Subject: Hot-plug power supply for our rack server

Hello,

We need a 1400 W power supply module that slides into our rack server from the rear aisle. Two run side by side and share the load. A technician must be able to change either one by hand, without tools, while the server works, and a dead module must not drag its partner down. Plan on 200,000 a year, at a factory cost of 70 euros or less.

It takes 200 to 240 V mains through an IEC 60320 C14 inlet at the outer end. It gives 12 V within 3 % at up to 117 A, plus a 1 A standby 12 V. Full output must last 10 ms after the mains fails. We need 94 % efficiency at half load and 91 % at full load. IEC 62368-1 and IEC 61000-3-2 apply.

The bay is fixed. It takes a module 68 mm wide and 40.4 mm high, 225.3 mm long from card edge to grip. Our connector takes a 1.6 mm card edge, 55.5 mm wide, with 2.54 mm signal pitch. A key rail fills the inner upper left corner, 2.5 mm wide and 5 mm high, over the last 39 mm before the card's tip. The right wall has a catch window 3 mm deep, whose outer edge lies 189 mm from the card's tip.

Server air at 5 to 55 °C is drawn through the module and leaves at the outer end, at most 25 K warmer.

People handle it with bare hands. They will pull at the grip with up to 150 N, sometimes while it is still locked. The release should need no more than 15 N from a thumb, be maroon like our other releases, and refuse to work while the mains cord is in. Keep the mass under 1.1 kg.

We have presses with progressive dies, laser cutting, press brakes, machining, moulding and a board assembly line. Our suppliers cast, extrude, plate, wind coils and sell the usual catalogue parts.

Regards

The designer's answer:

**What the bay leaves me**

I call the grip end the front. At 91 % efficiency, 1400 W out means 138 W of heat, so I design for 140 W. With 20 K of warming in 55 °C air that takes 140 / (1.076 × 1005 × 20) = 6.5 l/s. Mains current at 200 V is 1400 / (0.91 × 200) = 7.7 A, inside the C14's 10 A.

The fan decides the layout. Above the board there are only 33.1 mm between board and cover, so a fan at the card edge could be no more than a 30. At the front I can use a 40 x 28, with 14 l/s free flow against the 6.5 needed. It is taller than the space between the sheets, so floor and top are cut away round it, and its own frame reaches the 40.4 mm limit.

The fan ends at x = 41.4, which leaves 26.6 mm for the inlet. Lying on its side, the C14 shell is 28.1 mm wide and does not fit. It therefore stands upright, with a 24.2 mm flange.

The case is two folded pieces of 0.8 mm galvanised steel. Sheet of 1.5 mm would be stiffer, but on about 400 cm² it adds 220 g and takes the module from 910 g to 1.13 kg, over the limit. At 200,000 a year a progressive die beats laser and press brake on cost per piece. It asks for one thickness, inside radii equal to that thickness, reliefs at the flanges and extruded collars where a screw needs thread. The base carries nearly everything: floor, left wall and front plate with the fan guard. The cover brings the top, the right wall and the rear grille. That grille has 53 square holes of 4.7 mm, about 1160 mm², so the air passes at 5.6 m/s.

**Mains at one end, 117 A at the other**

The harmonics standard calls for a sine current, so a boost stage charges a 400 V bus. A resonant half bridge and transformer follow; they switch softly, which the 94 % needs. The board runs in that order from inlet to card edge: filter, bridge, boost, half bridge, barrier, rectifiers. I keep 7.2 mm between mains and output copper. A small flyback transformer supplies standby. Blocking transistors on the output keep a dead module from loading its partner.

Hold-up sets the largest can. 680 µF falling from 400 to 297 V gives ½ × 680 µF × (400² − 297²) = 24 J, or 17 ms at 1400 W before losses. The can is 30 x 50. Standing, it is too tall; a 35 mm can lying down would reach z = 40.6, through the cover. The 30 mm can lies down with 2.85 mm left under the cover's film.

For 117 A I compare more board layers with copper bars. Four layers of 3 oz copper are 0.42 mm thick together. To match the 10.5 mm² of one busbar leg they would need 25 mm of width in every layer. An eight-layer board would halve that, but I would pay for the extra layers over the whole board, which works against the 70 euros. So the board stays at four layers and gets two stamped, tinned bars 1.5 mm thick. The plus bar stands upright in the air. The return bar lies flat under the board and passes the rectifiers' heat through a soft insulating pad to the floor.

The bridge, three transistors and the boost diode lose 13 + 18 + 5 = 36 W. They are screwed to one extruded heat sink whose fins lie in the lane from grille to fan. Its 0.028 m² at an assumed 40 W/m²K runs about 32 K above the air.

Lead ends hang 2 mm above the earthed floor, so a creased 0.25 mm polycarbonate film lines the mains side, and a second film is stuck inside the cover.

**A grip and a release for one hand**

A folding grip adds a pivot and a detent, and the cord's plug stands out there anyway. I use a fixed loop of glass-filled nylon in front of the fan outlet, reaching 30 mm forward. Each root sits on a steel ear with an M3 screw into an insert. The left ear belongs to the base. The right one is the nose of a riveted stay between fan and inlet, which also backs the front plate.

At 150 N, the bar with free ends sees 150 × 37.8 / 4 = 1420 N·mm on about 58 mm³, or 24 MPa. If the roots hold rigidly, the arms see up to about 45 MPa. Each ear carries 75 N on 3 mm² beside its screw, 25 MPa. The ears' steel bears at least 270 MPa. Moist nylon of this kind bears about 100, but less in 75 °C outlet air, so the grip must also be pulled hot.

For the catch, a lever with pivot and coil spring means several more pieces. One strip of half-hard stainless steel does the whole job, and the cost aim settles it. Its leaf is riveted inside the right wall, and its hook stands 2.7 mm out through a slot. A 2° kink in the free strip presses it onto the wall. A thumb pushes the pad toward the grip, and the front plate's window stops the strip after 3.9 mm. I estimate 9 N there; at the first rivet's hole that gives 9 × 70 / 1.2 mm³ = 525 MPa against a yield of 760. If someone pulls 150 N while it is locked, the 5.9 mm neck beside the hook sees about 270 MPa.

A finger on the same strip hangs 11.2 mm from the inlet's axis, and the pad's underside lies 15.7 mm above that axis. At 9.7 and 14.5 mm they would pass a plug body of 19 x 28 mm, but not one of 22 x 31 mm. With a plug 22 mm wide in place the finger can move 0.2 mm, so the hook stays engaged. A plug 19 mm wide lets it move 1.7 mm. The finger's end is 64 mm from where the leaf bends and the hook 44 mm, so the hook moves 1.2 mm and 1.5 mm of it stays in the bay's window. A pull of 150 N then acts nearer the hook's tip, and the neck sees about 300 MPa. The pad is a separate moulding because it has to be maroon.

**Putting it together**

The stay is riveted and the standoffs and earth stud are clinched. Grommets, lamp holder, handle and fan follow. The inlet, moulded over its blades, slides into the front plate from the right; the cover will trap it. Then come the earth lug, liner and thermal pad, and the tested board, screwed from above and at two spacers from below. The cover, with latch and pad already on it, goes down 7 mm to the right of its place and slides left. A tab of the board enters a slit in the right wall and holds that wall at the rear, so three screws are enough.

**Against the brief**

- Envelope 68 x 40.4 x 225.3 mm: met at nominal size, apart from the hook, which goes into the bay's window. The fan and the front plate's top edge have no room for tolerance above, so the fan must move down into the 0.4 mm free below, and that edge with it. Key corner, card edge and catch window: met. The edge's contacts at 2.54 mm pitch aren't in the model yet and must be added.
- Mass: met, about 910 g.
- Cost: not costed; that must be done before dies are ordered. The dies, the one-piece latch and the four-layer board serve it.
- C14 inlet: met for plug bodies up to 22 x 31 mm. Recess and blades have the standard's sizes, and the finger and pad clear such a body by 0.2 mm each. Tolerances and the plug's play may use that up and must be added up.
- 12 V within 3 % at 117 A, load sharing, a change while the server works, and isolation of a dead module: to be tested. I expect about 200 mV of switching ripple at the bare card edge, and less on a server bus with its own capacitors.
- Standby 1 A: to be tested.
- Hold-up 10 ms: to be tested. I estimate 15 ms normally, but only 10.7 ms with a capacitor 20 % low and the mains lost at the worst moment. Ageing can take more, so the can's least capacitance when new must be set.
- Efficiency and harmonics: to be tested.
- IEC 62368-1: to be tested; the barrier is laid out for it.
- Air 25 K warmer at most, at 5 to 55 °C: to be tested. The output capacitors may reach 100 °C in the hottest air, and that will govern their life, which must be calculated before they are chosen.
- 150 N on the grip, free or locked: to be tested. The stresses worked out above are below yield, but the stay's rivets and flange must still be worked out.
- Release under 15 N: estimated 9 N, to be tested. Blocked by the cord: met for plug bodies 19 to 22 mm wide, with at least 1.5 mm of the hook still engaged. Maroon, no tools: met.
- Bare hands: met for edges, not shown for heat. Grip and front plate stand in the 75 °C outlet air, so their touch temperatures must be worked out and measured before release. The open edges of base and cover have a 0.2 mm break. Both pieces are too limp to tumble, so each die coins the break in a station ahead of the bends. The latch is small and stiff enough to tumble, and is tumbled before it is riveted in. The pad's hold on the tumbled tongue must be checked before release, because the barbs there stand out only 0.25 mm.
- 200,000 a year: the processes suit it.

design.py (build123d, millimetres) builds the pieces and their assembly, and ends with product, the parts list, where each made piece names the folder of its shop programs. Part 1 of 2:

FILE: design.py
"""1400 W hot-plug server power supply: 200 to 240 V in, 12 V at 117 A out. x runs across, y from the front plate to the card edge."""
import math

from build123d import *


# Case
W, H, L = 68, 39.5, 187
T, R = 0.8, 0.8  # sheet and inside bend radius, also of the latch
B = R + T  # a bend's outside radius
RELIEF, ROOT = 1, 0.4  # a bend relief's width, and how far it runs past the bend
PLAY = 0.1
COIN = 0.2  # breaks the cut edges that a hand meets
BAY_X, BAY_Y = 42.2, 31.5  # floor and top are cut away round the fan
KEY_X, KEY_Y, KEY_Z = 3, 156, 34.5  # notch that keys the unit to its bay
FLOOR_TABS = [(21, 35), (93, 107), (153, 167)]  # lie in notches of the right wall
FLOOR_LIPS, LIP_Z = [(40, 88), (112, 148)], 4.5  # back the right wall
TOES, TOE_SLOT = [(44.5, 50.5), (58, 64)], 2.2  # of the front plate: they drop into wide slots of the floor, and the stay pushes them forward
SCREW_Z, CSK_D, CSK_HOLE, COLLAR_H = 33.9, 5.4, 4.3, 1
FRONT_SCREW_Y = 4.4
LEFT_SCREWS_Y, LUG_W, LUG_Z = (45, 142), 12, 30  # in two lugs of the cover, before and behind the heat sink
GRILLE_Y, GRILLE_Z = 185, 7
GRILLE_TABS_Z, GRILLE_TAB = (15.3, 31.3), 3.2
VENT, VENT_PITCH, VENTS = 4.7, 5.7, (11, 11, 11, 11, 9)  # so many a row
TOP_VENT, TOP_VENT_PITCH = 8, 12

# Fan 40: a 40 square with four holes on a 32 square
FAN_X, FAN_Y, FAN_Z = 21.4, 2, 20.4
FAN, FAN_DEPTH, FAN_PITCH, FAN_HOLE, FAN_BORE, FAN_HUB, FAN_MOTOR = 40, 28, 32, 3.5, 38, 26, 8
VANES, VANE_T, VANE = 7, 0.6, [(12.5, -5), (16, 10), (19.5, 22)]  # a vane's edge: radius and angle, seen from the front
VANE_TWIST = 12  # it leans into the impeller's swirl
STRUT_OFF, STRUT_TILT, STRUT_W, STRUT_H = 8.5, 10, 5, 2.4  # carries the leads from the motor to the upper left corner
WIRE, WIRE_BEND, GROOVE_DEPTH, GROOVE_END = 0.9, 3, 1.2, 20.4  # they lie in its groove, which runs on down the frame's left side
FAN_SCREW_D, FAN_SCREW_L, SHOULDER_D = 4, 14, 4.4  # the shoulder seats on the fan and sets the grommet's squeeze
GUARD_HUB, GUARD_FLAT = 21.5, 18.4
GROMMET_D, GROMMET_HOLE, GROMMET_LIP = 8, 5.6, 1
FAN_SCREWS = [(FAN_X + i * FAN_PITCH / 2, FAN_Z + k * FAN_PITCH / 2) for i in (-1, 1) for k in (-1, 1)]

# Handle
HANDLE_Z, HANDLE_REACH, HANDLE_T, ARM, BAR, RIM = 18.8, 30, 4.8, 5, 10, 1.2
ROOT_L, ROOT_H, ROOT_W, RIB_X, POCKET = 8.9, 11.2, 2.8, 10, 1.5
EAR_L, EAR_H, EAR_SCREW_Y, INSERT_D = 7.7, 8.4, -4.3, 4
HANDLE_W = 2 * FAN_X
STAY_Y, STAY_TOP, STAY_RIVETS = (3, 22), 30, [(47.2, 7), (47.2, 18)]  # takes the right ear's pull to the floor

# Inlet, IEC 60320 C14: recess 24.25 x 16.3 x 17, blades 4 x 2, 14 apart, earth 4 off and 3 longer
INLET_X, INLET_Z = 55.1, 16.5
FLANGE_W, FLANGE_H, FLANGE_T = 24.2, 31.2, 1.5
RECESS_W, RECESS_H, RECESS_DEPTH, RECESS_CORNER = 16.3, 24.25, 17, 5
SHELL_W, SHELL_H, INLET_FLOOR = 20, 27.8, 3
BLADE_W, BLADE_T, BLADE_PITCH, EARTH_OFF, LINE_REACH, EARTH_REACH = 4, 2, 14, 4, 12, 15
TIP_L, TIP_T = 1.5, 0.8  # the bevelled tip
TAIL_W, TAIL_L = 5.6, 7  # solder tails
BLADES = [(-EARTH_OFF / 2, BLADE_PITCH / 2, LINE_REACH), (-EARTH_OFF / 2, -BLADE_PITCH / 2, LINE_REACH), (EARTH_OFF / 2, 0, EARTH_REACH)]
BLADE_Y = RECESS_DEPTH - FLANGE_T
LAMP_X, LAMP_Z, LAMP_D, LAMP_HOLE, LAMP_DEPTH, LED_LEGS = 48.3, 35.5, 6.3, 4.4, 3.2, 2.54

# Latch
WINDOW_X, WINDOW_Z = 53.1, 36.8  # its window in the front plate, whose edge stops it
LATCH_Z, LATCH_LEFT, LATCH_RIGHT = 37.4, 57, 66.2
STEP_Y, SHELF_Z = -3.5, 34.8
HOOK_Y, HOOK_OUT = (6.6, 14.2), 2.7
FINGER_X, FINGER_Y, FINGER_Z = 67.1, (-13, -7.2), 23  # lets a plug's body pass, and strikes it while it is in
TONGUE_X, TONGUE_W, TONGUE_L = 56.5, 5, 11
BARB, BARB_L, BARB_IN = 0.25, 1.6, 4  # a pair on the tongue, in a window of the pad's underside
LEAF_Y, LEAF_FOLD_Y, LEAF_END, LEAF_Z = 16, 28, 70, (20, 35)
RIVETS_Y, RIVET_Z, RIVET_D, RIVET_CSK = (54.3, 64.5), 30, 3.6, 4.5
FLEX_Y = 51  # the leaf bends from the first rivet
KINK_Y, LEAF_SET = 38, 2  # free, it is kinked outward by two degrees, so that its front end presses on the wall
LATCH_SWING = math.degrees(math.asin((LATCH_LEFT - WINDOW_X) / FLEX_Y))
PAD_Y, PAD_L, PAD_W, PAD_T, THUMB_H = -8.5, 13.5, 8.4, 4.4, 6

# Boards and what stands on them
BOARD_Z, BOARD_T, BOARD_X, BOARD_Y = 4, 1.6, (3, 65), (34, 184.5)
BOARD_TOP = BOARD_Z + BOARD_T
EDGE_X, EDGE_Y = (8, 63.5), 225.3 - HANDLE_REACH
KEEPER_Y = (177.5, 183.5)  # the board's tab in the right wall's slit
MOUNTS = [(7, 56), (61, 38), (7.5, 179.5), (55, 180)]
SPACERS, SPACER_D = [(10, 104), (48, 106)], 5.1  # soldered under the board's middle, and screwed from below
EARTH_AT, STANDOFF_D, SPRING_WASHER, TOOTHED_T, EYE_T = (48, 29), 4.2, 0.7, 0.5, 0.75
FILM, LINER_X, LINER_Y, SHIELD_Y = 0.25, 65.95, (32, 152), (40, 152)
SINK_X, SINK_Y, SINK_L, SPINE, SINK_PINS_Y = 22.3, 61, 69, 4, (84.5, 117)  # x: the face that the devices lie on
SINK_UP, SINK_PIN_D, SINK_PIN_DEPTH = 2, 2, 5  # it stands off the board, clear of the live pads
FIN, FIN_PITCH, FINS, FIN_REACH, STUBS, STUB_REACH = 1, 2.75, 11, 15, 4, 5.5  # the upper fins run on as stubs over the devices
SINK_H, SINK_PIN_X, SCREW_RIB, SINK_TAP = FIN + (FINS - 1) * FIN_PITCH, SINK_X - SPINE / 2, 8, 5.5
DEVICE_HOLE_Z, TAB_T, BRIDGE_T = SINK_UP + SINK_H / 2, 2.7, 3.5
SWITCH_PINS, BRIDGE_PINS = [(2.54, 2.5), (0, 6.1), (-2.54, 2.5)], [(x, 1.9) for x in (7.62, 2.54, -2.54, -7.62)]  # the drain's lead is cranked for creepage
DIODE_PINS = SWITCH_PINS[::2]
FILTER_PINS, BOOST_PINS, BULK_PINS = [(4, 7), (-4, 7), (-4, -7), (4, -7)], [(0, -6), (0, 6)], [(-5, 0), (5, 0)]
CORE, COIL_D, COIL_L, COIL_UP = (32, 30.4, 22), 27, 21, 2.5  # PQ32/30, lying with its axis along the air
CORE_TAPE = 0.2  # ferrite conducts: the tape parts it from the live heat sink and the plus busbar
MAIN_PINS, MAIN_TABS, TAB = [(-14, -13), (-7.2, -13)], [(x, 1.8) for x in (-11, 0, 11)], (8, 2)
STANDBY_PINS = [(-6.5, -7), (-2.2, -7), (2.2, -7), (5, -7), (4, 7), (-4, 7)]
FUSE_PINS, FUSE_H = [(0, -3), (0, 3)], 23
BULK_D, BULK_L = 30, 50
BAR_T, PLUS_AT, PLUS_L, PLUS_H, PLUS_LEG, PLUS_LEGS_Y = 1.5, (21, 163.5), 23, 26, 7, (-7, 7)  # from the centre tap to the blocking transistors
PLUS_SLOT = (PLUS_LEG + 1, BAR_T + 0.3)
RETURN_AT, RETURN_SIZE = (44, 167.4), (22.5, 13.2)  # flat under the board, from the rectifiers to the shunts
GAP_PAD_Y, GAP_PAD_T = (153.5, 174), 2.2  # as squeezed under the rectifiers; the return bar presses into it
HEADER_PITCH, HEADER_D, HEADER_UP, HEADER_OUT = 2, 0.5, 3, 3.6
CONTROL_PINS = [((n - 9.5) * HEADER_PITCH, 0) for n in range(20) if n not in (2, 3)]  # the gap keeps the high-side drive apart
MANAGER_PINS = [((n - 4) * HEADER_PITCH, -row * HEADER_PITCH) for n in range(9) for row in (0, 1)]
CARD_X, CARD_T, CARD_H = 64.6, 1.6, 28
CONTROL_Y, CONTROL_L, MANAGER_Y, MANAGER_L, MANAGER_OFF = 106, 60, 170, 36, 3.5  # y: the header's middle; off: the card's middle lies so far before it
MAINS_AT, MAINS_HOLE = [(55.3, 43.6), (48.9, 36.6)], 1.75
FAN_PLUG, LAMP_PLUG, PLUG_UP = (14.5, 18.5), (4.5, 18.5), 8  # on the management card, plugged from above
SLEEVE_D, SLEEVE_BORE, SLEEVE_Y = 4.5, 3.5, (42, 148)  # round the fan's and the lamp's leads, over the whole mains side
SLEEVE_AT = (CARD_X - CARD_T + 0.3, BOARD_TOP + CARD_H + SLEEVE_D / 2)
# reference: place, turn, leads and their diameter
LEADED = {"F1": ((56.3, 51), 180, FUSE_PINS, 1),
          "L3": ((37.9, 46), 0, FILTER_PINS, 1.2),
          "L1": ((18, 46), 0, FILTER_PINS, 1.2),
          "BR1": ((SINK_X, 73), -90, BRIDGE_PINS, 1.2),
          "L2": ((44.5, 65.5), -90, BOOST_PINS, 1.2),
          "Q1": ((SINK_X, 91), -90, SWITCH_PINS, 0.9),
          "D1": ((SINK_X, 102), -90, DIODE_PINS, 0.9),
          "Q2": ((SINK_X, 124), -90, SWITCH_PINS, 0.9),
          "Q3": ((SINK_X, 113), -90, SWITCH_PINS, 0.9),
          "C1": ((44.7, 129), 0, BULK_PINS, 1),
          "T1": ((38.5, 148.2), 0, MAIN_PINS, 1.4),
          "T2": ((11.3, 142.5), 0, STANDBY_PINS, 0.7),
          "J3": ((CARD_X - HEADER_OUT, CONTROL_Y), -90, CONTROL_PINS, HEADER_D),
          "J4": ((CARD_X - HEADER_OUT, MANAGER_Y), -90, MANAGER_PINS, HEADER_D)}
LEAD_PLAY, LEAD_L = 0.3, BOARD_T + 1.2

FRONT, SIDE = Plane.XZ, Plane.YZ  # sketches in (x, z) and (y, z)
UP, DOWN = (Align.CENTER, Align.CENTER, Align.MIN), (Align.CENTER, Align.CENTER, Align.MAX)


def outline(*corners):
    """A polygon; a corner's third number is its radius."""
    way = 1 if sum(a[0] * b[1] - a[1] * b[0] for a, b in zip(corners, corners[1:] + corners[:1])) > 0 else -1
    with BuildSketch(mode=Mode.PRIVATE) as shape:
        Polygon(*[c[:2] for c in corners[::way]], align=None)
        for x, y, radius in (c for c in corners if len(c) == 3):
            fillet(shape.vertices().sort_by_distance((x, y, 0))[0], radius)
    return shape.sketch


def window(x0, y0, x1, y1, radius=0.4):
    return outline((x0, y0, radius), (x1, y0, radius), (x1, y1, radius), (x0, y1, radius))


def facing(x, way):
    """The plane at x that looks right (1) or left (-1); its second axis is z."""
    return Plane((x, 0, 0), (0, way, 0), (way, 0, 0))


def bend(start, u, v, length):
    """A quarter bend of the sheet from direction u to v; its axis runs from start along u x v."""
    with BuildPart(mode=Mode.PRIVATE) as knee:
        with BuildSketch(Plane(start, u, Vector(u).cross(Vector(v)))):
            Circle(B)
            Circle(R, mode=Mode.SUBTRACT)
            Rectangle(B, B, align=Align.MIN, mode=Mode.INTERSECT)
        extrude(amount=length)
    return knee.part


def countersinks(face, spots, rim=CSK_D, hole=CSK_HOLE):
    with Locations(face), Locations(*spots):
        CounterSinkHole(hole / 2, rim / 2, T, 90)


def collars(face, spots):
    """Extruded and tapped M3."""
    with Locations(face), Locations(*spots):
        Cylinder((3 + T) / 2, COLLAR_H, align=UP)
        Hole(1.5, COLLAR_H)


def cut_edges(part, z):
    """Where the sheet's face at height z, followed round all its bends, meets a punched edge; round holes are left out."""
    beside = {}
    for face in part.faces():
        for edge in face.edges():
            beside.setdefault(edge, []).append(face)
    skin, rim = [part.faces().filter_by(Plane.XY).filter_by_position(Axis.Z, z - PLAY, z + PLAY).sort_by(SortBy.AREA)[-1]], []
    for face in skin:
        for edge, other in [(e, f) for e in face.edges() for f in beside[e] if f not in skin and not e.is_closed]:
            if other.normal_at(edge @ 0.5).dot(face.normal_at(edge @ 0.5)) < 0.5:
                rim.append(edge)
            elif other not in skin:
                skin.append(other)
    return rim


def leads(pins, d, above):
    with Locations(*[(x, y, -LEAD_L) for x, y in pins]):
        Cylinder(d / 2, LEAD_L + above, align=UP)


def cross_recess(top, span, depth):
    with BuildPart(mode=Mode.PRIVATE) as recess:
        with Locations((0, 0, top)):
            Box(span, span / 4, depth, align=DOWN)
            Box(span / 4, span, depth, align=DOWN)
            Cone(span / 5, span / 1.9, depth, align=DOWN, mode=Mode.INTERSECT)
    return recess.part


def grille_slots(play):
    """In both walls, for the grille's tabs."""
    return [window(GRILLE_Y - play, z - GRILLE_TAB / 2 - 0.3, GRILLE_Y + T + play, z + GRILLE_TAB / 2 + 0.3) for z in GRILLE_TABS_Z]


def make_base(coined=True):
    """Floor, left wall with the handle's left ear, and front plate with the fan's guard."""
    ear0, ear1, edge, top = HANDLE_Z - EAR_H / 2, HANDLE_Z + EAR_H / 2, W - T - B, FAN_Z + FAN / 2
    open0, open1, open_x = INLET_Z - SHELL_H / 2 - PLAY, INLET_Z + SHELL_H / 2 + PLAY, INLET_X - SHELL_W / 2 - PLAY
    rim, sole, flange0, rest = HANDLE_W - B, T + 2 * PLAY, SCREW_Z - 2.7, W - T - PLAY
    ear = window(-EAR_L, ear0, 3, ear1, 1)
    with BuildSketch() as guard:  # one of its four openings
        with BuildLine():
            spoke = ThreePointArc((0, 7.4), (-7, 11.5), (-13.2, 12.7))
            corner = ThreePointArc(spoke @ 1, (-11.2, 15.8), (-8, GUARD_FLAT))
            side = Polyline(corner @ 1, (8, GUARD_FLAT), (11.3, 16))
            ThreePointArc(side @ 1, (10.9, 10.6), (7.4, 4))
            Line((7.4, 4), spoke @ 0)
        make_face()
        Circle(GUARD_HUB / 2, mode=Mode.SUBTRACT)
        fillet(guard.vertices(), 0.6)
    with BuildPart() as base:
        with BuildSketch():
            add(outline((B, BAY_Y), (BAY_X, BAY_Y, 1), (BAY_X, -1.1, 0.5), (rest, -1.1, 0.5), (rest, L, 0.5), (B, L)))
            for y0, y1 in FLOOR_TABS:
                add(window(edge, y0, W, y1))
            for y0, y1 in FLOOR_LIPS:
                add(window(edge - ROOT, y0 - RELIEF, W + 1, y1 + RELIEF), mode=Mode.SUBTRACT)
                add(outline((edge - 1, y0), (edge, y0), (edge, y1), (edge - 1, y1)))
            for x0, x1 in TOES:
                add(window(x0 - 0.5, -PLAY, x1 + 0.5, TOE_SLOT - PLAY), mode=Mode.SUBTRACT)
            with Locations(*MOUNTS):
                Circle(STANDOFF_D / 2, mode=Mode.SUBTRACT)
            with Locations(EARTH_AT):
                Circle(1.5, mode=Mode.SUBTRACT)
        extrude(amount=T)
        for y0, y1 in FLOOR_LIPS:
            add(bend((edge, y0, B), (1, 0, 0), (0, 0, -1), y1 - y0))
            with BuildSketch(SIDE.offset(edge + R)):
                add(outline((y0, B), (y1, B), (y1, LIP_Z, 1), (y0, LIP_Z, 1)))
            extrude(amount=T)
        add(bend((B, BAY_Y, B), (0, 0, -1), (-1, 0, 0), L - BAY_Y))
        with BuildSketch(SIDE):
            add(outline((B, B + ROOT, 0.4), (BAY_Y, B + ROOT, 0.3), (BAY_Y, B), (L, B), (L, KEY_Z, 1), (KEY_Y, KEY_Z, 1), (KEY_Y, H - T, 1),
                        (BAY_Y - 0.3, H - T, 0.3), (BAY_Y - 0.3, H, 0.4), (B, H)))
            add(window(0, HANDLE_Z, B + ROOT, ear1 + RELIEF), mode=Mode.SUBTRACT)
            add(ear)
            add(grille_slots(3 * PLAY), mode=Mode.SUBTRACT)
        extrude(amount=T)
        add(bend((B, B, ear1 + RELIEF), (-1, 0, 0), (0, -1, 0), H - ear1 - RELIEF))  # below the ear the corner is a butt
        with BuildSketch(FRONT):
            add(outline((B, ear0), (T + PLAY, ear0), (T + PLAY, 0, 0.8), (BAY_X - PLAY, 0, 0.4), (BAY_X - PLAY, sole), (edge, sole, 0.4), (edge, open0, 0.4),
                        (open_x, open0, 1), (open_x, open1, 1), (edge - 1, open1, 0.3), (edge - 1, flange0, 0.3), (edge, flange0), (edge, WINDOW_Z),
                        (WINDOW_X, WINDOW_Z, 0.3), (WINDOW_X, H - T, 0.4), (BAY_X - PLAY, H - T), (BAY_X - PLAY, top, 0.8), (B + 1, top, 0.4), (B + 1, H, 0.4), (B, H)))
            for x0, x1 in TOES:
                add(window(x0, 0, x1, B))
            with Locations((FAN_X, FAN_Z)), PolarLocations(0, 4):
                add(guard.sketch, mode=Mode.SUBTRACT)
            add(window(0, ear0 - RELIEF, FAN_X - GUARD_HUB / 2 - 2, ear1 + RELIEF), mode=Mode.SUBTRACT)  # the left ear is cut from here
            add(window(rim - 3, ear0 - 2.4, rim, ear1 + 2.2, 1))  # land behind the handle's right root
            add(window(HANDLE_W - T - 0.3, ear0 - 0.2, HANDLE_W + 0.3, ear1 + 0.2, 0.3), mode=Mode.SUBTRACT)  # the stay's ear comes through here
            with Locations(*FAN_SCREWS):
                Circle(GROMMET_HOLE / 2, mode=Mode.SUBTRACT)
            with Locations((LAMP_X, LAMP_Z)):
                Circle(LAMP_HOLE / 2, mode=Mode.SUBTRACT)
        extrude(amount=-T)
        add(bend((edge, B, flange0), (0, -1, 0), (1, 0, 0), WINDOW_Z - flange0))
        with BuildSketch(SIDE.offset(edge + R)):
            add(outline((B, flange0), (FRONT_SCREW_Y + 2.8, flange0, 1), (FRONT_SCREW_Y + 2.8, WINDOW_Z, 1), (B, WINDOW_Z)))
        extrude(amount=T)
        collars(facing(edge + R, -1), [(-FRONT_SCREW_Y, SCREW_Z)])
        countersinks(facing(0, -1), [(-EAR_SCREW_Y, HANDLE_Z)] + [(-y, SCREW_Z) for y in LEFT_SCREWS_Y])
        underside = Plane((0, 0, 0), (1, 0, 0), (0, 0, -1))
        countersinks(underside, [(x, -y) for x, y in SPACERS])
        countersinks(underside, [(x, -y) for x, y in STAY_RIVETS], RIVET_CSK, RIVET_D + PLAY)
        if coined:
            outside = [e for e in cut_edges(base.part, 0) if e.center().X < BAY_X or not -T < e.center().Y < 2 * FRONT_SCREW_Y]  # inlet and cover hide the rest
            round_fan = [e for e in cut_edges(base.part, T) if e.center().X < BAY_X - 2 * PLAY and e.center().Y < BAY_Y]  # here both faces lie open
            chamfer(outside + round_fan, COIN)
    return base.part


def make_stay():
    """A wall between fan and inlet, riveted to the floor: it backs the front plate, and its nose is the handle's right ear."""
    (y0, y1), ear0, ear1, knee, heel = STAY_Y, HANDLE_Z - EAR_H / 2, HANDLE_Z + EAR_H / 2, T + B, HANDLE_W + R
    with BuildPart() as stay:
        with BuildSketch(Plane.XY.offset(T)):
            toe = STAY_RIVETS[0][0] + 4
            add(outline((heel, y0), (toe, y0, 1), (toe, y1, 1), (heel, y1)))
            with Locations(*STAY_RIVETS):
                Circle((RIVET_D + PLAY) / 2, mode=Mode.SUBTRACT)
        extrude(amount=T)
        add(bend((heel, y0, knee), (0, 0, -1), (-1, 0, 0), y1 - y0))
        with BuildSketch(SIDE.offset(HANDLE_W - T)):
            add(outline((y0, knee), (y1, knee), (y1, ear0, 3), (y0 + 5, STAY_TOP, 3), (T, STAY_TOP, 1), (T, ear1), (-EAR_L, ear1, 1), (-EAR_L, ear0, 1), (T, ear0),
                        (T, knee + RELIEF, 0.5), (y0, knee + RELIEF, 0.5)))
        extrude(amount=T)
        countersinks(facing(HANDLE_W, 1), [(EAR_SCREW_Y, HANDLE_Z)])
    return stay.part

def make_cover(coined=True):
    """Top, which lies on the left wall; right wall, which stands on the floor's tabs; two lugs on the left; rear grille."""
    rear, fold, knee, middle = GRILLE_Y - R, W - B - 2.4, H - B, (KEY_X + W - B - 2.4) / 2
    with BuildPart() as cover:
        with BuildSketch(Plane.XY.offset(H - T)):
            add(outline((W - B, 0), (W - B, L), (fold + RELIEF, L, 0.5), (fold + RELIEF, rear - ROOT - 0.4, 0.4), (fold, rear - ROOT - 0.4, 0.4), (fold, rear), (KEY_X, rear),
                        (KEY_X, KEY_Y, 0.4), (0, KEY_Y, 0.5), (0, BAY_Y, 0.5), (BAY_X, BAY_Y, 2), (BAY_X, 0, 0.4)))
            for y in LEFT_SCREWS_Y:
                add(window(-1, y - LUG_W / 2 - RELIEF, T + B + ROOT, y + LUG_W / 2 + RELIEF), mode=Mode.SUBTRACT)
                with Locations((T + B, y)):
                    Rectangle(1, LUG_W, align=(Align.MIN, Align.CENTER))
        extrude(amount=T)
        add(bend((W - B, 0, knee), (0, 0, 1), (1, 0, 0), L))
        with BuildSketch(SIDE.offset(W - T)):
            add(outline((0, knee), (0, 0, 0.5), (L, 0, 1.5), (L, knee)))
            for y0, y1 in FLOOR_TABS:
                add(window(y0 - 0.3, -1, y1 + 0.3, T + PLAY / 2), mode=Mode.SUBTRACT)
            add(grille_slots(PLAY), mode=Mode.SUBTRACT)
            add(window(KEEPER_Y[0] - 0.5, BOARD_Z - PLAY, KEEPER_Y[1] + 0.5, BOARD_TOP + 2 * PLAY), mode=Mode.SUBTRACT)
        extrude(amount=T)
        with BuildSketch(SIDE.offset(W - B - ROOT)):  # the hook's slot
            add(outline((HOOK_Y[0] - 0.7, WINDOW_Z, 0.4), (HOOK_Y[1] + 0.5, WINDOW_Z, 0.4), (HOOK_Y[1] + 0.5, H), (HOOK_Y[0] - 0.7, H)))
        extrude(amount=B + ROOT, mode=Mode.SUBTRACT)
        for y0, y1 in [(y - LUG_W / 2, y + LUG_W / 2) for y in LEFT_SCREWS_Y]:
            add(bend((T + B, y0, knee), (-1, 0, 0), (0, 0, 1), LUG_W))
            with BuildSketch(SIDE.offset(T)):
                add(outline((y0, knee), (y0, LUG_Z, 2), (y1, LUG_Z, 2), (y1, knee)))
            extrude(amount=T)
        add(bend((KEY_X, rear, knee), (0, 1, 0), (0, 0, 1), fold - KEY_X))
        with BuildSketch(FRONT.offset(-GRILLE_Y)):
            add(outline((KEY_X, knee), (KEY_X, KEY_Z, 0.5), (T + PLAY, KEY_Z, 0.5), (T + PLAY, GRILLE_Z, 1), (W - T - PLAY, GRILLE_Z, 1), (W - T - PLAY, KEY_Z + 1, 0.5), (fold, KEY_Z + 1, 0.5), (fold, knee)))
            for z in GRILLE_TABS_Z:
                add(window(0.3, z - GRILLE_TAB / 2, W - 0.3, z + GRILLE_TAB / 2))
            for row, count in enumerate(VENTS):
                with Locations((W / 2, GRILLE_Z + 1.2 + VENT / 2 + row * VENT_PITCH)), GridLocations(VENT_PITCH, 0, count, 1):
                    RectangleRounded(VENT, VENT, 0.5, mode=Mode.SUBTRACT)
        extrude(amount=-T)
        with Locations((middle, rear - ROOT, knee - ROOT)), GridLocations(TOP_VENT_PITCH, 0, 5, 1):  # vents over the rear edge
            Box(TOP_VENT, B + ROOT, B + ROOT, align=(Align.CENTER, Align.MIN, Align.MIN), mode=Mode.SUBTRACT)
        collars(facing(2 * T, 1), [(y, SCREW_Z) for y in LEFT_SCREWS_Y])
        countersinks(facing(W, 1), [(FRONT_SCREW_Y, SCREW_Z)])
        countersinks(facing(W, 1), [(y, RIVET_Z) for y in RIVETS_Y], RIVET_CSK, RIVET_D + PLAY)
        if coined:
            tabs = Solid.make_box(2 * B, 2 * T, KEY_Z, Plane((W - B, GRILLE_Y - T / 2, T)))  # where the grille meets the right wall
            chamfer([e for e in cut_edges(cover.part, H) if not tabs.is_inside(e.center())], COIN)
    return cover.part


def make_latch():
    """A leaf along the right wall carries a plate with the hook; a step leads down to the pad's tongue and the cord finger."""
    edge, knee, shelf = W - T - B, LATCH_Z - R, STEP_Y - R
    tongue0, tongue1, root, barb = TONGUE_X - TONGUE_W / 2, TONGUE_X + TONGUE_W / 2, FINGER_X - B, PAD_Y - BARB_IN
    with BuildPart() as latch:
        with BuildSketch(Plane.XY.offset(LATCH_Z)):
            add(outline((edge, LEAF_FOLD_Y), (edge, LEAF_Y), (edge - ROOT - 0.4, LEAF_Y, 0.5), (edge - ROOT - 0.4, HOOK_Y[1] + 0.5, 0.5), (LATCH_RIGHT, HOOK_Y[1] + 0.5, 0.5),
                        (W + HOOK_OUT, HOOK_Y[0] + 1.2, 0.5), (W + HOOK_OUT, HOOK_Y[0], 0.4), (LATCH_RIGHT, HOOK_Y[0], 0.4), (LATCH_RIGHT, STEP_Y + B),
                        (LATCH_LEFT, STEP_Y + B), (LATCH_LEFT, HOOK_Y[0], 3), (edge - 4, LEAF_FOLD_Y, 1)))
        extrude(amount=T)
        add(bend((edge, LEAF_Y, knee), (0, 0, 1), (1, 0, 0), LEAF_FOLD_Y - LEAF_Y))
        with BuildSketch(SIDE.offset(edge + R)):
            low, high = LEAF_Z
            add(outline((LEAF_Y, knee), (LEAF_Y, RIVET_Z, 1), (LEAF_FOLD_Y, low, 5), (LEAF_END, low, 2), (LEAF_END, high, 2), (LEAF_FOLD_Y, high, 1.2), (LEAF_FOLD_Y, knee)))
            with Locations(*[(y, RIVET_Z) for y in RIVETS_Y]):
                Circle((RIVET_D + PLAY) / 2, mode=Mode.SUBTRACT)
        extrude(amount=T)
        add(bend((LATCH_LEFT, STEP_Y + B, knee), (0, 0, 1), (0, -1, 0), LATCH_RIGHT - LATCH_LEFT))
        with Locations((LATCH_LEFT, STEP_Y, SHELF_Z + B)):
            Box(LATCH_RIGHT - LATCH_LEFT, T, knee - SHELF_Z - B, align=Align.MIN)
        add(bend((LATCH_LEFT, shelf, SHELF_Z + B), (0, 0, -1), (0, 1, 0), LATCH_RIGHT - LATCH_LEFT))
        with BuildSketch(Plane.XY.offset(SHELF_Z)):
            add(outline((LATCH_RIGHT, shelf), (LATCH_LEFT, shelf), (LATCH_LEFT, shelf - 1, 0.5), (tongue0, PAD_Y + 1, 1), (tongue0, PAD_Y - TONGUE_L, 1), (tongue1, PAD_Y - TONGUE_L, 1),
                        (tongue1, PAD_Y, 0.4), (root - 2, PAD_Y, 0.4), (root - 2, FINGER_Y[0], 0.5), (root, FINGER_Y[0]), (root, FINGER_Y[1]),
                        (root - ROOT - 0.4, FINGER_Y[1], 0.4), (root - ROOT - 0.4, FINGER_Y[1] + RELIEF, 0.4), (LATCH_RIGHT, FINGER_Y[1] + RELIEF, 0.4)))
            add(outline((tongue0 - BARB, barb), (tongue0, barb - BARB_L), (tongue1, barb - BARB_L), (tongue1 + BARB, barb)))
        extrude(amount=T)
        add(bend((root, FINGER_Y[0], SHELF_Z - R), (0, 0, 1), (1, 0, 0), FINGER_Y[1] - FINGER_Y[0]))
        with BuildSketch(SIDE.offset(FINGER_X - T)):
            add(outline((FINGER_Y[0], SHELF_Z - R), (FINGER_Y[0], FINGER_Z, 1.5), (FINGER_Y[1], FINGER_Z, 1.5), (FINGER_Y[1], SHELF_Z - R)))
        extrude(amount=T)
    return latch.part


def pad_hollows():
    """The pocket for the tongue, and the window from below in which the barbs catch."""
    with BuildPart(mode=Mode.PRIVATE) as pocket:
        with BuildSketch(FRONT):
            Rectangle(TONGUE_W - 0.08, T)
            Rectangle(TONGUE_W - 2, 2)
        extrude(amount=TONGUE_L + PLAY)
    with BuildPart(mode=Mode.PRIVATE) as catch:
        with Locations((0, PLAY - BARB_IN, T / 2 + PLAY)):
            Box(TONGUE_W + 2 * (BARB + PLAY), BARB_L + 2 * PLAY, THUMB_H, align=(Align.CENTER, Align.MAX, Align.MAX))
    return pocket.part, catch.part


def make_pad():
    """Pressed onto the latch's barbed tongue; the origin is the middle of its mouth."""
    right = PAD_W / 2 - 0.3
    with BuildPart() as pad:
        with BuildSketch():
            add(window(-PAD_W / 2, -PAD_L, right, 0, 0.6))
        extrude(amount=PAD_T / 2, taper=1.5)
        chamfer(pad.edges().group_by(Axis.Z)[-1], 0.4)
        with BuildSketch():
            add(window(right - 1.5, -PAD_L, right, 0, 0.6))
        extrude(amount=THUMB_H / 2, taper=1.5)
        mirror(about=Plane.XY)
        with BuildSketch(Plane.XY.offset(PAD_T / 2)):
            with Locations((-0.9, -PAD_L / 2)):
                Rectangle(3.6, 6.8)
        extrude(amount=0.7, taper=10)
        with BuildSketch(SIDE.offset(right - PLAY)):  # knurl for the thumb
            with Locations((-PAD_L / 2, 0)), GridLocations(2, 1.9, 6, 3):
                Rectangle(1.5, 1.4)
        extrude(amount=0.5, taper=35)
        add(pad_hollows(), mode=Mode.SUBTRACT)
    return pad.part


def make_handle():
    """A ribbed loop, alike above and below; the origin lies on the front plate, midway between the ears."""
    out, inner, bar, tip = HANDLE_W / 2, HANDLE_W / 2 - ARM, BAR - HANDLE_REACH, -HANDLE_REACH
    with BuildPart() as pockets:
        with BuildSketch(Plane.XY.offset(-HANDLE_T / 2)):
            add(outline((inner + RIM, -ROOT_L - 1.5, 0.4), (out - RIM, -ROOT_L - 1.5, 0.4), (out - RIM, bar - 5, 0.4), (inner + RIM, bar + 0.6, 0.4)))
            add(outline((RIB_X + RIM, bar - RIM, 0.4), (inner + 0.4, bar - RIM, 0.4), (out - 1.7, bar - 6.6, 0.4), (out - 4, tip + RIM, 0.4), (RIB_X + RIM, tip + RIM, 0.4)))
            for y in (bar - RIM, bar - (BAR + RIM) / 2):
                add(window(RIM / 2, y - (BAR - 3 * RIM) / 2, RIB_X, y))
        extrude(amount=POCKET, taper=2)
        fillet(pockets.edges().group_by(Axis.Z)[-1], 0.3)
        mirror(about=SIDE)
        mirror(about=Plane.XY)
    with BuildPart() as root:
        with BuildSketch():
            add(outline((inner, 0), (out, 0), (out, -ROOT_L), (inner, -ROOT_L)))
        extrude(amount=ROOT_H / 2, taper=1)
        chamfer(root.edges().group_by(Axis.Z)[-1].sort_by(Axis.X)[0], ARM - ROOT_W - 0.3)
        mirror(about=SIDE)
    with BuildPart() as handle:
        with BuildSketch():
            half = [(inner, bar, 3), (inner, 0), (out, 0), (out, tip + 3.4, 1), (out - 3.4, tip, 1)]
            add(outline(*half, *[(-x, *rest) for x, *rest in reversed(half)]))
        extrude(amount=HANDLE_T / 2, taper=1)
        chamfer([e for e in handle.edges().group_by(Axis.Z)[-1] if e.center().Y < -1], 0.35)
        add(root.part)
        mirror(about=Plane.XY)
        add(pockets.part, mode=Mode.SUBTRACT)
        for way in (-1, 1):
            with BuildSketch(facing(way * (out - T), way)):  # the ear's pocket
                with Locations((way * (1 - EAR_L - PLAY) / 2, 0)):
                    RectangleRounded(EAR_L + PLAY + 1, EAR_H + 2 * PLAY, 0.9)
            extrude(amount=T, mode=Mode.SUBTRACT)
            with Locations(facing(way * (out - T), way)), Locations((way * EAR_SCREW_Y, 0)):
                Hole(INSERT_D / 2, ARM)
    return handle.part


def make_blade(reach):
    """The origin lies where it leaves the floor of the recess; two notches key it in the moulding."""
    a, b, end = BLADE_W / 2, TAIL_W / 2, INLET_FLOOR + TAIL_L
    with BuildPart() as blade:
        with BuildSketch():
            add(outline((0, -reach), (a - 0.6, -reach, 1), (a, 2 - reach), (a, 0.2), (b, 1), (b, end, 2), (0, end)))
            with Locations((b + 0.5, INLET_FLOOR - 1)):
                Circle(1, mode=Mode.SUBTRACT)
            mirror(about=SIDE)
            with Locations((0, end - b)):
                Circle(1, mode=Mode.SUBTRACT)
        extrude(amount=BLADE_T / 2, both=True)
        with BuildSketch(SIDE):
            add(outline((-reach, TIP_T / 2), (TIP_L - reach, BLADE_T / 2), (-reach, BLADE_T / 2)))
            mirror(about=FRONT)
        extrude(amount=b, both=True, mode=Mode.SUBTRACT)
    return blade.part


def blades():
    return [Pos(x, BLADE_Y, z) * make_blade(reach) for x, z, reach in BLADES]


def keyed(a, b, corner):
    """The coupler's outline, with two corners cut on the earth's side."""
    return outline((-a, -b, 3), (a - corner, -b, 1), (a, corner - b, 1), (a, b - corner, 1), (a - corner, b, 1), (-a, b, 3))


def make_inlet():
    """C14 body, moulded over its blades; flange and rib take the front plate between them. The origin lies on the plate's face."""
    groove = T + 2 * PLAY
    with BuildPart() as inlet:
        with BuildSketch(FRONT):
            RectangleRounded(FLANGE_W, FLANGE_H, 2)
        extrude(amount=FLANGE_T)
        chamfer(inlet.edges().group_by(Axis.Y)[0], 0.5)
        with BuildSketch(FRONT):
            RectangleRounded(SHELL_W, SHELL_H, 1)
        extrude(amount=-groove)
        with BuildSketch(FRONT.offset(-groove)):
            add(keyed(SHELL_W / 2 + 0.15, SHELL_H / 2 + 0.15, RECESS_CORNER + 0.8))
        extrude(amount=groove - BLADE_Y - INLET_FLOOR, taper=0.6)
        with BuildSketch(FRONT.offset(-groove)):
            add(window(0.3 - FLANGE_W / 2, -FLANGE_H / 2, FLANGE_W / 2 - PLAY, FLANGE_H / 2 - 1, 1))
        extrude(amount=-FLANGE_T)
        Box(FLANGE_W / 2 - PLAY, groove, SHELL_H, align=(Align.MIN, Align.MIN, Align.CENTER))  # the right side bears on the cover
        with BuildSketch(FRONT.offset(-BLADE_Y)):
            add(keyed(RECESS_W / 2, RECESS_H / 2, RECESS_CORNER))
        extrude(amount=RECESS_DEPTH, taper=-0.5, mode=Mode.SUBTRACT)
        fillet(inlet.edges().filter_by_position(Axis.Y, BLADE_Y - PLAY, BLADE_Y + PLAY), 0.5)
        add(blades(), mode=Mode.SUBTRACT)
    return inlet.part


def make_liner():
    """Film under and beside the mains side, notched for the latch and the cover's lugs; it ends before the key's notch."""
    left, right, top, r = T, LINER_X, H - B, 1
    with BuildPart() as liner:
        with BuildSketch(FRONT.offset(-LINER_Y[0])):
            add(outline((left, top), (left, T, r), (right, T, r), (right, top), (right - FILM, top), (right - FILM, T + FILM, r - FILM),
                        (left + FILM, T + FILM, r - FILM), (left + FILM, top)))
        extrude(amount=LINER_Y[0] - LINER_Y[1])
        with BuildSketch(SIDE.offset(W / 2)):
            add(window(0, LEAF_Z[0] - 0.5, FLEX_Y - 4, 2 * H, 2))
        extrude(amount=W, mode=Mode.SUBTRACT)
        with BuildSketch(SIDE):
            for y in LEFT_SCREWS_Y:
                add(window(y - LUG_W / 2 - 1, LUG_Z - 1, y + LUG_W / 2 + 1, 2 * H, 2))
        extrude(amount=W / 2, mode=Mode.SUBTRACT)
        with Locations(*MOUNTS[:2]):
            Hole(STANDOFF_D / 2 + 0.3)
        with Locations(*SPACERS):
            Hole(SPACER_D / 2 + 0.3)
    return liner.part


def make_shield():
    """Film stuck inside the cover, over the mains side."""
    with BuildPart() as shield:
        with BuildSketch(Plane.XY.offset(H - T - FILM)):
            add(window(T + B, SHIELD_Y[0], W - B, SHIELD_Y[1], 2))
        extrude(amount=FILM)
    return shield.part


def sink_section():
    with BuildSketch(mode=Mode.PRIVATE) as section:
        Rectangle(SPINE, SINK_H, align=(Align.MAX, Align.MIN))
        levels = [(0, SINK_H - FIN / 2 - k * FIN_PITCH) for k in range(FINS)]
        with Locations(*levels):
            Rectangle(SPINE + FIN_REACH, FIN, align=(Align.MAX, Align.CENTER))
        with Locations(*levels[:STUBS]):
            Rectangle(STUB_REACH, FIN, align=(Align.MIN, Align.CENTER))
        with Locations((0, SINK_H / 2)):
            Rectangle(SCREW_RIB, 2 * FIN_PITCH, align=(Align.MAX, Align.CENTER))
        fillet(section.vertices(), 0.4)
    return section.sketch


SINK_HOLES_Y = [y - SINK_Y for (x, y), *_ in LEADED.values() if x == SINK_X]


def make_sink():
    """An extrusion whose fins lie in the open lane from the grille to the fan; the devices are screwed to its other face."""
    with BuildPart() as sink:
        with BuildSketch(FRONT):
            add(sink_section())
        extrude(amount=-SINK_L)
        with Locations(SIDE), Locations(*[(y, SINK_H / 2) for y in SINK_HOLES_Y]):
            Hole(1.5, SINK_TAP)
        with Locations(*[(-SPINE / 2, y - SINK_Y) for y in SINK_PINS_Y]):
            Cylinder(SINK_PIN_D / 2, SINK_PIN_DEPTH, align=UP, mode=Mode.SUBTRACT)
    return sink.part


def make_plus_bar():
    """It stands on two legs, edge-on to the air, and is a cooling fin as well; y = 0 is the board's top."""
    with BuildPart() as bar:
        with BuildSketch():
            add(window(-PLUS_L / 2, 0, PLUS_L / 2, PLUS_H, 0.8))
            for y in PLUS_LEGS_Y:
                add(window(y - PLUS_LEG / 2, -LEAD_L, y + PLUS_LEG / 2, 2, 0.8))
        extrude(amount=BAR_T / 2, both=True)
    return bar.part


def make_return_bar():
    """Soldered over its whole face; it spreads the rectifiers' heat to the gap pad."""
    with BuildPart() as bar:
        with BuildSketch():
            RectangleRounded(*RETURN_SIZE, 1)
        extrude(amount=BAR_T / 2, both=True)
    return bar.part


def on_board(ref):
    (x, y), turn, *_ = LEADED[ref]
    return Location((x, y, BOARD_TOP), turn)


def board_outline():
    (x0, x1), (y0, y1), (k0, k1) = BOARD_X, BOARD_Y, KEEPER_Y
    return outline((x0, y0, 1), (x1, y0, 1), (x1, k0, 0.6), (W - 0.3, k0, 0.6), (W - 0.3, k1, 0.6), (EDGE_X[1], k1, 1), (EDGE_X[1], EDGE_Y, 0.6),
                   (EDGE_X[0], EDGE_Y, 0.6), (EDGE_X[0], y1, 1), (x0, y1, 1))


def make_main_board():
    with BuildPart() as board:
        with BuildSketch():
            add(board_outline())
            for at, turn, pins, d in LEADED.values():
                with Locations(Location(at, turn)), Locations(*pins):
                    Circle((d + LEAD_PLAY) / 2, mode=Mode.SUBTRACT)
            with Locations(LEADED["T1"][0]), Locations(*MAIN_TABS):
                SlotOverall(TAB[0] + LEAD_PLAY, TAB[1] + LEAD_PLAY, mode=Mode.SUBTRACT)
            with Locations(PLUS_AT), Locations(*[(0, y) for y in PLUS_LEGS_Y]):
                SlotOverall(*PLUS_SLOT, 90, mode=Mode.SUBTRACT)
            for spots, d in ((MOUNTS, 3.2), (MAINS_AT, MAINS_HOLE), ([(SINK_PIN_X, y) for y in SINK_PINS_Y], SINK_PIN_D + LEAD_PLAY)):
                with Locations(*spots):
                    Circle(d / 2, mode=Mode.SUBTRACT)
        extrude(amount=BOARD_T)
    return board.part


def card_outline(length, off=0):
    return window(off - length / 2, 0, off + length / 2, CARD_H, 1)


def card_holes(pins):
    """The row that lies further out on the main board is the upper one on the card."""
    return [(x, HEADER_UP - y) for x, y in pins]


def make_card(length, pins, off=0):
    with BuildPart() as card:
        with BuildSketch():
            add(card_outline(length, off))
            with Locations(*card_holes(pins)):
                Circle((HEADER_D + LEAD_PLAY) / 2, mode=Mode.SUBTRACT)
        extrude(amount=CARD_T)
    return card.part


# Bought parts

def make_header(pins):
    """Right-angle pin header of 2 mm pitch, in its card's frame."""
    with BuildPart() as header:
        for (x, up), (_, y) in zip(card_holes(pins), pins):
            with Locations((0, up, CARD_T)):
                Box(2 * pins[-1][0] + HEADER_PITCH, HEADER_PITCH, 1.5, align=UP)
            with Locations((x, up, -0.8)):
                Cylinder(HEADER_D / 2, HEADER_OUT - y + 1.2, align=UP)
            with Locations(Location((x, up, HEADER_OUT - y), (90, 0, 0))):
                Cylinder(HEADER_D / 2 - 0.01, up + LEAD_L, align=UP)
    return header.part


def make_device(width, height, tab, pins, d):
    """An insulated power package that stands with its back, y = 0, greased, on the heat sink."""
    with BuildPart() as device:
        with Locations((0, 0, DEVICE_HOLE_Z + 3.5)):
            Box(width, tab, height, align=(Align.CENTER, Align.MIN, Align.MAX))
        if tab < BRIDGE_T:
            with Locations((0, 0, DEVICE_HOLE_Z + 3.5 - height)):
                Box(width, 4.7, 9, align=(Align.CENTER, Align.MIN, Align.MIN))
        with Locations(FRONT * Pos(0, DEVICE_HOLE_Z)):
            Hole(1.6)
        for x, y in pins:
            if y > 4:
                with Locations((x, y + d / 2, DEVICE_HOLE_Z + 4 - height)):
                    Box(d + 0.2, y - 2, 1, align=(Align.CENTER, Align.MAX, Align.MAX))
        leads(pins, d, DEVICE_HOLE_Z + 3.8 - height)
    return device.part


def make_choke(diameter, width, pins):
    """A wound toroid that stands on a base, its axis along x."""
    with BuildPart() as choke:
        with BuildSketch(Plane.XZ.shift_origin((0, 0, 0.5 + diameter / 2))):
            with Locations((0, diameter * 0.33)):
                RectangleRounded(width, diameter * 0.34, 3)
        revolve(axis=Axis((0, 0, 0.5 + diameter / 2), (1, 0, 0)))
        Box(width, diameter * 0.75, 1.5, align=UP)
        leads(pins, 1.2, 1)
    return choke.part


def make_fuse():
    """A 5 x 20 cartridge that stands on one lead; the other comes down beside it."""
    with BuildPart() as fuse:
        with Locations((*FUSE_PINS[0], 0.5)):
            Cylinder(2.6, 21, align=UP)
        leads(FUSE_PINS, 1, FUSE_H)
        with Locations((0, 0, FUSE_H)):
            Box(1.2, math.dist(*FUSE_PINS) + 1.2, 1)
    return fuse.part

def make_bulk_capacitor():
    """It lies along -y, with its leads bent down."""
    with BuildPart() as can:
        with Locations(Location((0, -1.5, BULK_D / 2), (90, 0, 0))):
            Cylinder(BULK_D / 2, BULK_L, align=UP)
        fillet(can.edges().filter_by(GeomType.CIRCLE), 1)
        with Locations(*[(x, -0.7, BULK_D / 2) for x, _ in BULK_PINS]):
            Box(2, 2.8, 2)
        leads(BULK_PINS, 1, BULK_D / 2)
    return can.part


def make_main_transformer():
    """A taped ferrite core round a taped winding, on two rails of its former; the secondary's copper stampings end in three tabs."""
    width, length, depth = CORE
    axis = COIL_UP + COIL_D / 2
    with BuildPart() as transformer:
        with Locations(Location((0, 0, axis), (90, 0, 0))):
            Box(width + 2 * CORE_TAPE, depth + 2 * CORE_TAPE, length + 2 * CORE_TAPE)
            Cylinder(COIL_D / 2 + 0.25, COIL_L + 0.3, mode=Mode.SUBTRACT)
            Cylinder(COIL_D / 2, COIL_L + 0.3)
        with GridLocations(0, length - 3.6, 1, 2):
            Box(width, 2.6, axis - depth / 2, align=UP)
        leads(MAIN_PINS, LEADED["T1"][3], 1)
        with BuildSketch(Plane.XY.offset(-LEAD_L)):
            with Locations(*MAIN_TABS):
                SlotOverall(*TAB)
        extrude(amount=LEAD_L + axis)
    return transformer.part


def make_standby_transformer():
    """An EE16 core that lies on its former."""
    with BuildPart() as transformer:
        Box(15, 16, 2.5, align=UP)
        Box(11, 10, 12, align=UP)
        with Locations((0, 0, 7)):
            Box(16, 15, 5)
        leads(STANDBY_PINS, LEADED["T2"][3], 1)
    return transformer.part


def make_gap_pad():
    with BuildPart() as pad:
        with Locations((RETURN_AT[0], GAP_PAD_Y[0], T)):
            Box(RETURN_SIZE[0], GAP_PAD_Y[1] - GAP_PAD_Y[0], GAP_PAD_T, align=(Align.CENTER, Align.MIN, Align.MIN))
    return pad.part


def make_fan_frame():
    """The outlet face, with the motor, its vanes and the leads' strut, lies on z = 0."""
    outlet = Plane.XY.rotated((180, 0, 0))
    strut = outlet.rotated((0, 0, STRUT_TILT))
    with BuildPart() as vane:
        for depth, twist in ((0, 0), (FAN_MOTOR - 1, VANE_TWIST)):
            with BuildSketch(outlet.offset(-depth)):
                with BuildLine():
                    ThreePointArc(*[Vector(r, 0).rotate(Axis.Z, angle + twist) for r, angle in VANE])
                trace(line_width=VANE_T)
        loft()
    with BuildPart() as frame:
        with BuildSketch():
            RectangleRounded(FAN, FAN, 3.4)
        extrude(amount=FAN_DEPTH)
        for z0, z1 in ((4.5, 19), (22, 25.5)):  # pockets between the flanges
            with BuildSketch(Plane.XY.offset(z0)):
                Rectangle(FAN_PITCH - 1, FAN)
                Rectangle(FAN, FAN_PITCH - 1)
                Circle(FAN / 2 + 1.4, mode=Mode.SUBTRACT)
            extrude(amount=z1 - z0, mode=Mode.SUBTRACT)
        Cylinder(FAN_BORE / 2, FAN_DEPTH, align=UP, mode=Mode.SUBTRACT)
        with Locations(strut), Locations((0, STRUT_OFF)):
            Box(FAN_BORE / 2, STRUT_W, STRUT_H, align=(Align.MAX, Align.CENTER, Align.MAX))
        with BuildSketch(Plane(strut.y_dir * STRUT_OFF, strut.x_dir, -strut.y_dir)):
            add(outline((0, 0), (0, -GROOVE_DEPTH), (-GROOVE_END, -GROOVE_DEPTH, WIRE_BEND - GROOVE_DEPTH / 2), (-GROOVE_END, -FAN_DEPTH), (-FAN, -FAN_DEPTH), (-FAN, 0)))
        extrude(amount=2 * WIRE + PLAY, both=True, mode=Mode.SUBTRACT)
        Cylinder(FAN_HUB / 2, FAN_MOTOR, align=UP)
        Cylinder(FAN_HUB / 2 - 2, 0.3, align=UP, mode=Mode.SUBTRACT)  # the label's recess
        with PolarLocations(0, VANES):
            add(vane.part)
        with GridLocations(FAN_PITCH, FAN_PITCH, 2, 2):
            Hole(FAN_HOLE / 2)
    return frame.part


def make_fan_rotor():
    low, high = FAN_MOTOR + 0.5, FAN_DEPTH - 1
    with BuildPart() as blade:
        for r, lean in ((FAN_HUB / 2 - 3, 55), (FAN_BORE / 2, 42)):
            with BuildSketch(Plane((r, 0, (low + high) / 2), (0, math.cos(math.radians(lean)), math.sin(math.radians(lean))), (1, 0, 0))):
                Rectangle(19, 0.9)
        loft()
        with Locations((0, 0, low)):
            Cylinder(FAN_BORE / 2 - 0.5, high - low, align=UP, mode=Mode.INTERSECT)
    with BuildPart() as rotor:
        with Locations((0, 0, low)):
            Cylinder(FAN_HUB / 2, high - low, align=UP)
        fillet(rotor.edges().group_by(Axis.Z)[-1], 1.5)
        with PolarLocations(0, 5):
            add(blade.part)
    return rotor.part


def make_ring(*profile):
    """A turned shape from its (radius, z) corners."""
    with BuildPart() as ring:
        with BuildSketch(FRONT):
            add(outline(*profile))
        revolve(axis=Axis.Z)
    return ring.part


def make_pan_screw(d, length, head, height):
    with BuildPart() as screw:
        add(make_ring((0, -length), (d / 2 - 0.35, -length), (d / 2, 0.35 - length), (d / 2, 0), (head / 2, 0), (head / 2, height, height * 0.62), (0, height)))
        add(cross_recess(height, head * 0.6, height * 0.7), mode=Mode.SUBTRACT)
    return screw.part


def make_sems_screw(length):
    """M3 with a captive spring washer, whose underside is z = 0."""
    with BuildPart() as screw:
        add(make_pan_screw(3, length, 5.5, 2).moved(Pos(0, 0, SPRING_WASHER)))
        Cylinder(2.7, SPRING_WASHER, align=UP)
    return screw.part


def make_fan_screw():
    with BuildPart() as screw:
        add(make_pan_screw(FAN_SCREW_D, FAN_SCREW_L, 7, 2.7))
        Cylinder(SHOULDER_D / 2, GROMMET_LIP + FAN_Y, align=DOWN)
    return screw.part


def make_flat_screw(length):
    """M3 with an undercut countersunk head, for thin sheet; z = 0 is the head's top."""
    with BuildPart() as screw:
        add(make_ring((0, -length), (1.2, -length), (1.5, 0.3 - length), (1.5, -0.7), (CSK_D / 2 - 0.7, -0.7), (CSK_D / 2, 0), (0, 0)))
        add(cross_recess(0, 2.8, 1.3), mode=Mode.SUBTRACT)
    return screw.part


def make_tube(bore, d, z0, z1):
    return make_ring((bore / 2, z0), (d / 2, z0), (d / 2, z1), (bore / 2, z1))


def make_sink_pin():
    a, top = SINK_PIN_D / 2, SINK_UP + SINK_PIN_DEPTH - 1
    return make_ring((0, -LEAD_L), (a, -LEAD_L), (a, 0), (1.5, 0), (1.5, SINK_UP), (a, SINK_UP), (a, top), (0, top))


def make_grommet():
    a, b, bore, back = GROMMET_D / 2, GROMMET_HOLE / 2, SHOULDER_D / 2, -FAN_Y
    return make_ring((bore, back), (a - 0.5, back), (a - 0.5, -T), (b, -T), (b, 0), (a, 0), (a, GROMMET_LIP, 0.4), (bore, GROMMET_LIP))


def make_rivet():
    a, b = RIVET_D / 2, RIVET_CSK / 2
    return make_ring((a - 0.3, 0), (b, 0), (a, a - b), (a, -2 * T), (2.6, -2 * T), (2.6, -2 * T - 0.4), (a - 0.3, -2 * T - 0.4))


def make_lamp_holder():
    a, b = LAMP_D / 2, LAMP_HOLE / 2 - 0.03
    return make_ring((1.5, 1), (a, 1, 0.6), (a, 0), (b, 0), (b, -T - 0.05), (b + 0.35, -T - 0.05), (b - 0.2, -LAMP_DEPTH), (1.5, -LAMP_DEPTH))


def make_led():
    with BuildPart() as led:
        add(make_ring((0, 0), (1.9, 0), (1.9, 1), (1.5, 1), (1.5, 5.16, 1.49), (0, 5.16)))
        with GridLocations(LED_LEGS, 0, 2, 1):
            Box(0.5, 0.5, 4, align=DOWN)
    return led.part


def make_stud():
    return make_ring((0, 0), (1.5, 0), (1.5, 5.7), (1.2, 6), (0, 6))


def make_nut():
    with BuildPart() as nut:
        with BuildSketch():
            RegularPolygon(5.5 / 2, 6, major_radius=False)
            Circle(1.5, mode=Mode.SUBTRACT)
        extrude(amount=2.4)
    return nut.part


def make_lug():
    with BuildPart() as lug:
        with BuildSketch():
            Circle(2.85)
            Rectangle(4.8, 2.8, align=(Align.MIN, Align.CENTER))
            Circle(1.6, mode=Mode.SUBTRACT)
        extrude(amount=EYE_T)
        with BuildSketch(SIDE.offset(4.2)):
            with Locations((0, 1.65)):
                Circle(1.65)
                Circle(0.9, mode=Mode.SUBTRACT)
        extrude(amount=4.8)
    return lug.part


if __name__ == "__main__":
    FORWARD, BACK, LEFT, RIGHT = Rot(90, 0, 0), Rot(-90, 0, 0), Rot(0, -90, 0), Rot(0, 90, 0)  # where a piece's z points
    flat_screw, handle_screw, short_screw, long_screw = make_flat_screw(3), make_flat_screw(4), make_sems_screw(6), make_sems_screw(8)
    fan_screw, grommet, rivet = make_fan_screw(), make_grommet(), make_rivet()
    spacer, toothed = make_tube(3, SPACER_D, T, BOARD_Z), make_tube(3.2, 6, 0, TOOTHED_T)
    eye_z, nut_z = T + TOOTHED_T, T + 2 * TOOTHED_T + EYE_T
    standoff, insert, sink_pin = make_tube(3, STANDOFF_D, 0, BOARD_Z), make_tube(3, INSERT_D, -4, 0), make_sink_pin()
    switch, line_blade = make_device(10, 16, TAB_T, SWITCH_PINS, 0.9), make_blade(LINE_REACH)
    inlet_at, fan_at = Pos(INLET_X, 0, INLET_Z), Pos(FAN_X, FAN_Y, FAN_Z) * BACK
    blade_at = [inlet_at * Pos(x, BLADE_Y, z) for x, z, _ in BLADES]
    control_at, manager_at = [Plane((CARD_X, y, BOARD_TOP), (0, -1, 0), (-1, 0, 0)).location for y in (CONTROL_Y, MANAGER_Y)]
    ears = [Pos(0, EAR_SCREW_Y, HANDLE_Z) * LEFT, Pos(HANDLE_W, EAR_SCREW_Y, HANDLE_Z) * RIGHT]
    DEVICES = {"BR1": "Bridge rectifier-1", "Q1": "Power transistor-1", "D1": "Boost diode-1", "Q2": "Power transistor-2", "Q3": "Power transistor-3"}
    assembly = Compound(children=[
        Pos() * make_base(),  # Base
        Pos() * make_cover(),  # Cover
        Pos() * make_stay(),  # Handle stay
        *[Pos(at) * Rot(180, 0, 0) * rivet for at in STAY_RIVETS],  # Stay rivet
        Pos() * make_latch(),  # Latch
        Pos(TONGUE_X, PAD_Y, SHELF_Z + T / 2) * make_pad(),  # Thumb pad
        *[Pos(W, y, RIVET_Z) * RIGHT * rivet for y in RIVETS_Y],  # Latch rivet
        Pos(W, FRONT_SCREW_Y, SCREW_Z) * RIGHT * flat_screw,  # Flat screw
        *[Pos(0, y, SCREW_Z) * LEFT * flat_screw for y in LEFT_SCREWS_Y],  # Flat screw
        *[Pos(at) * Rot(180, 0, 0) * flat_screw for at in SPACERS],  # Flat screw
        *[ear * handle_screw for ear in ears],  # Handle screw
        Pos(FAN_X, 0, HANDLE_Z) * make_handle(),  # Handle
        *[ear * Pos(0, 0, -T) * insert for ear in ears],  # Handle insert
        fan_at * make_fan_frame(),  # Fan frame
        fan_at * make_fan_rotor(),  # Fan rotor
        *[Pos(x, 0, z) * FORWARD * grommet for x, z in FAN_SCREWS],  # Fan grommet
        *[Pos(x, -GROMMET_LIP, z) * FORWARD * fan_screw for x, z in FAN_SCREWS],  # Fan screw
        inlet_at * make_inlet(),  # Inlet body

        *[at * line_blade for at in blade_at[:2]],  # Line blade
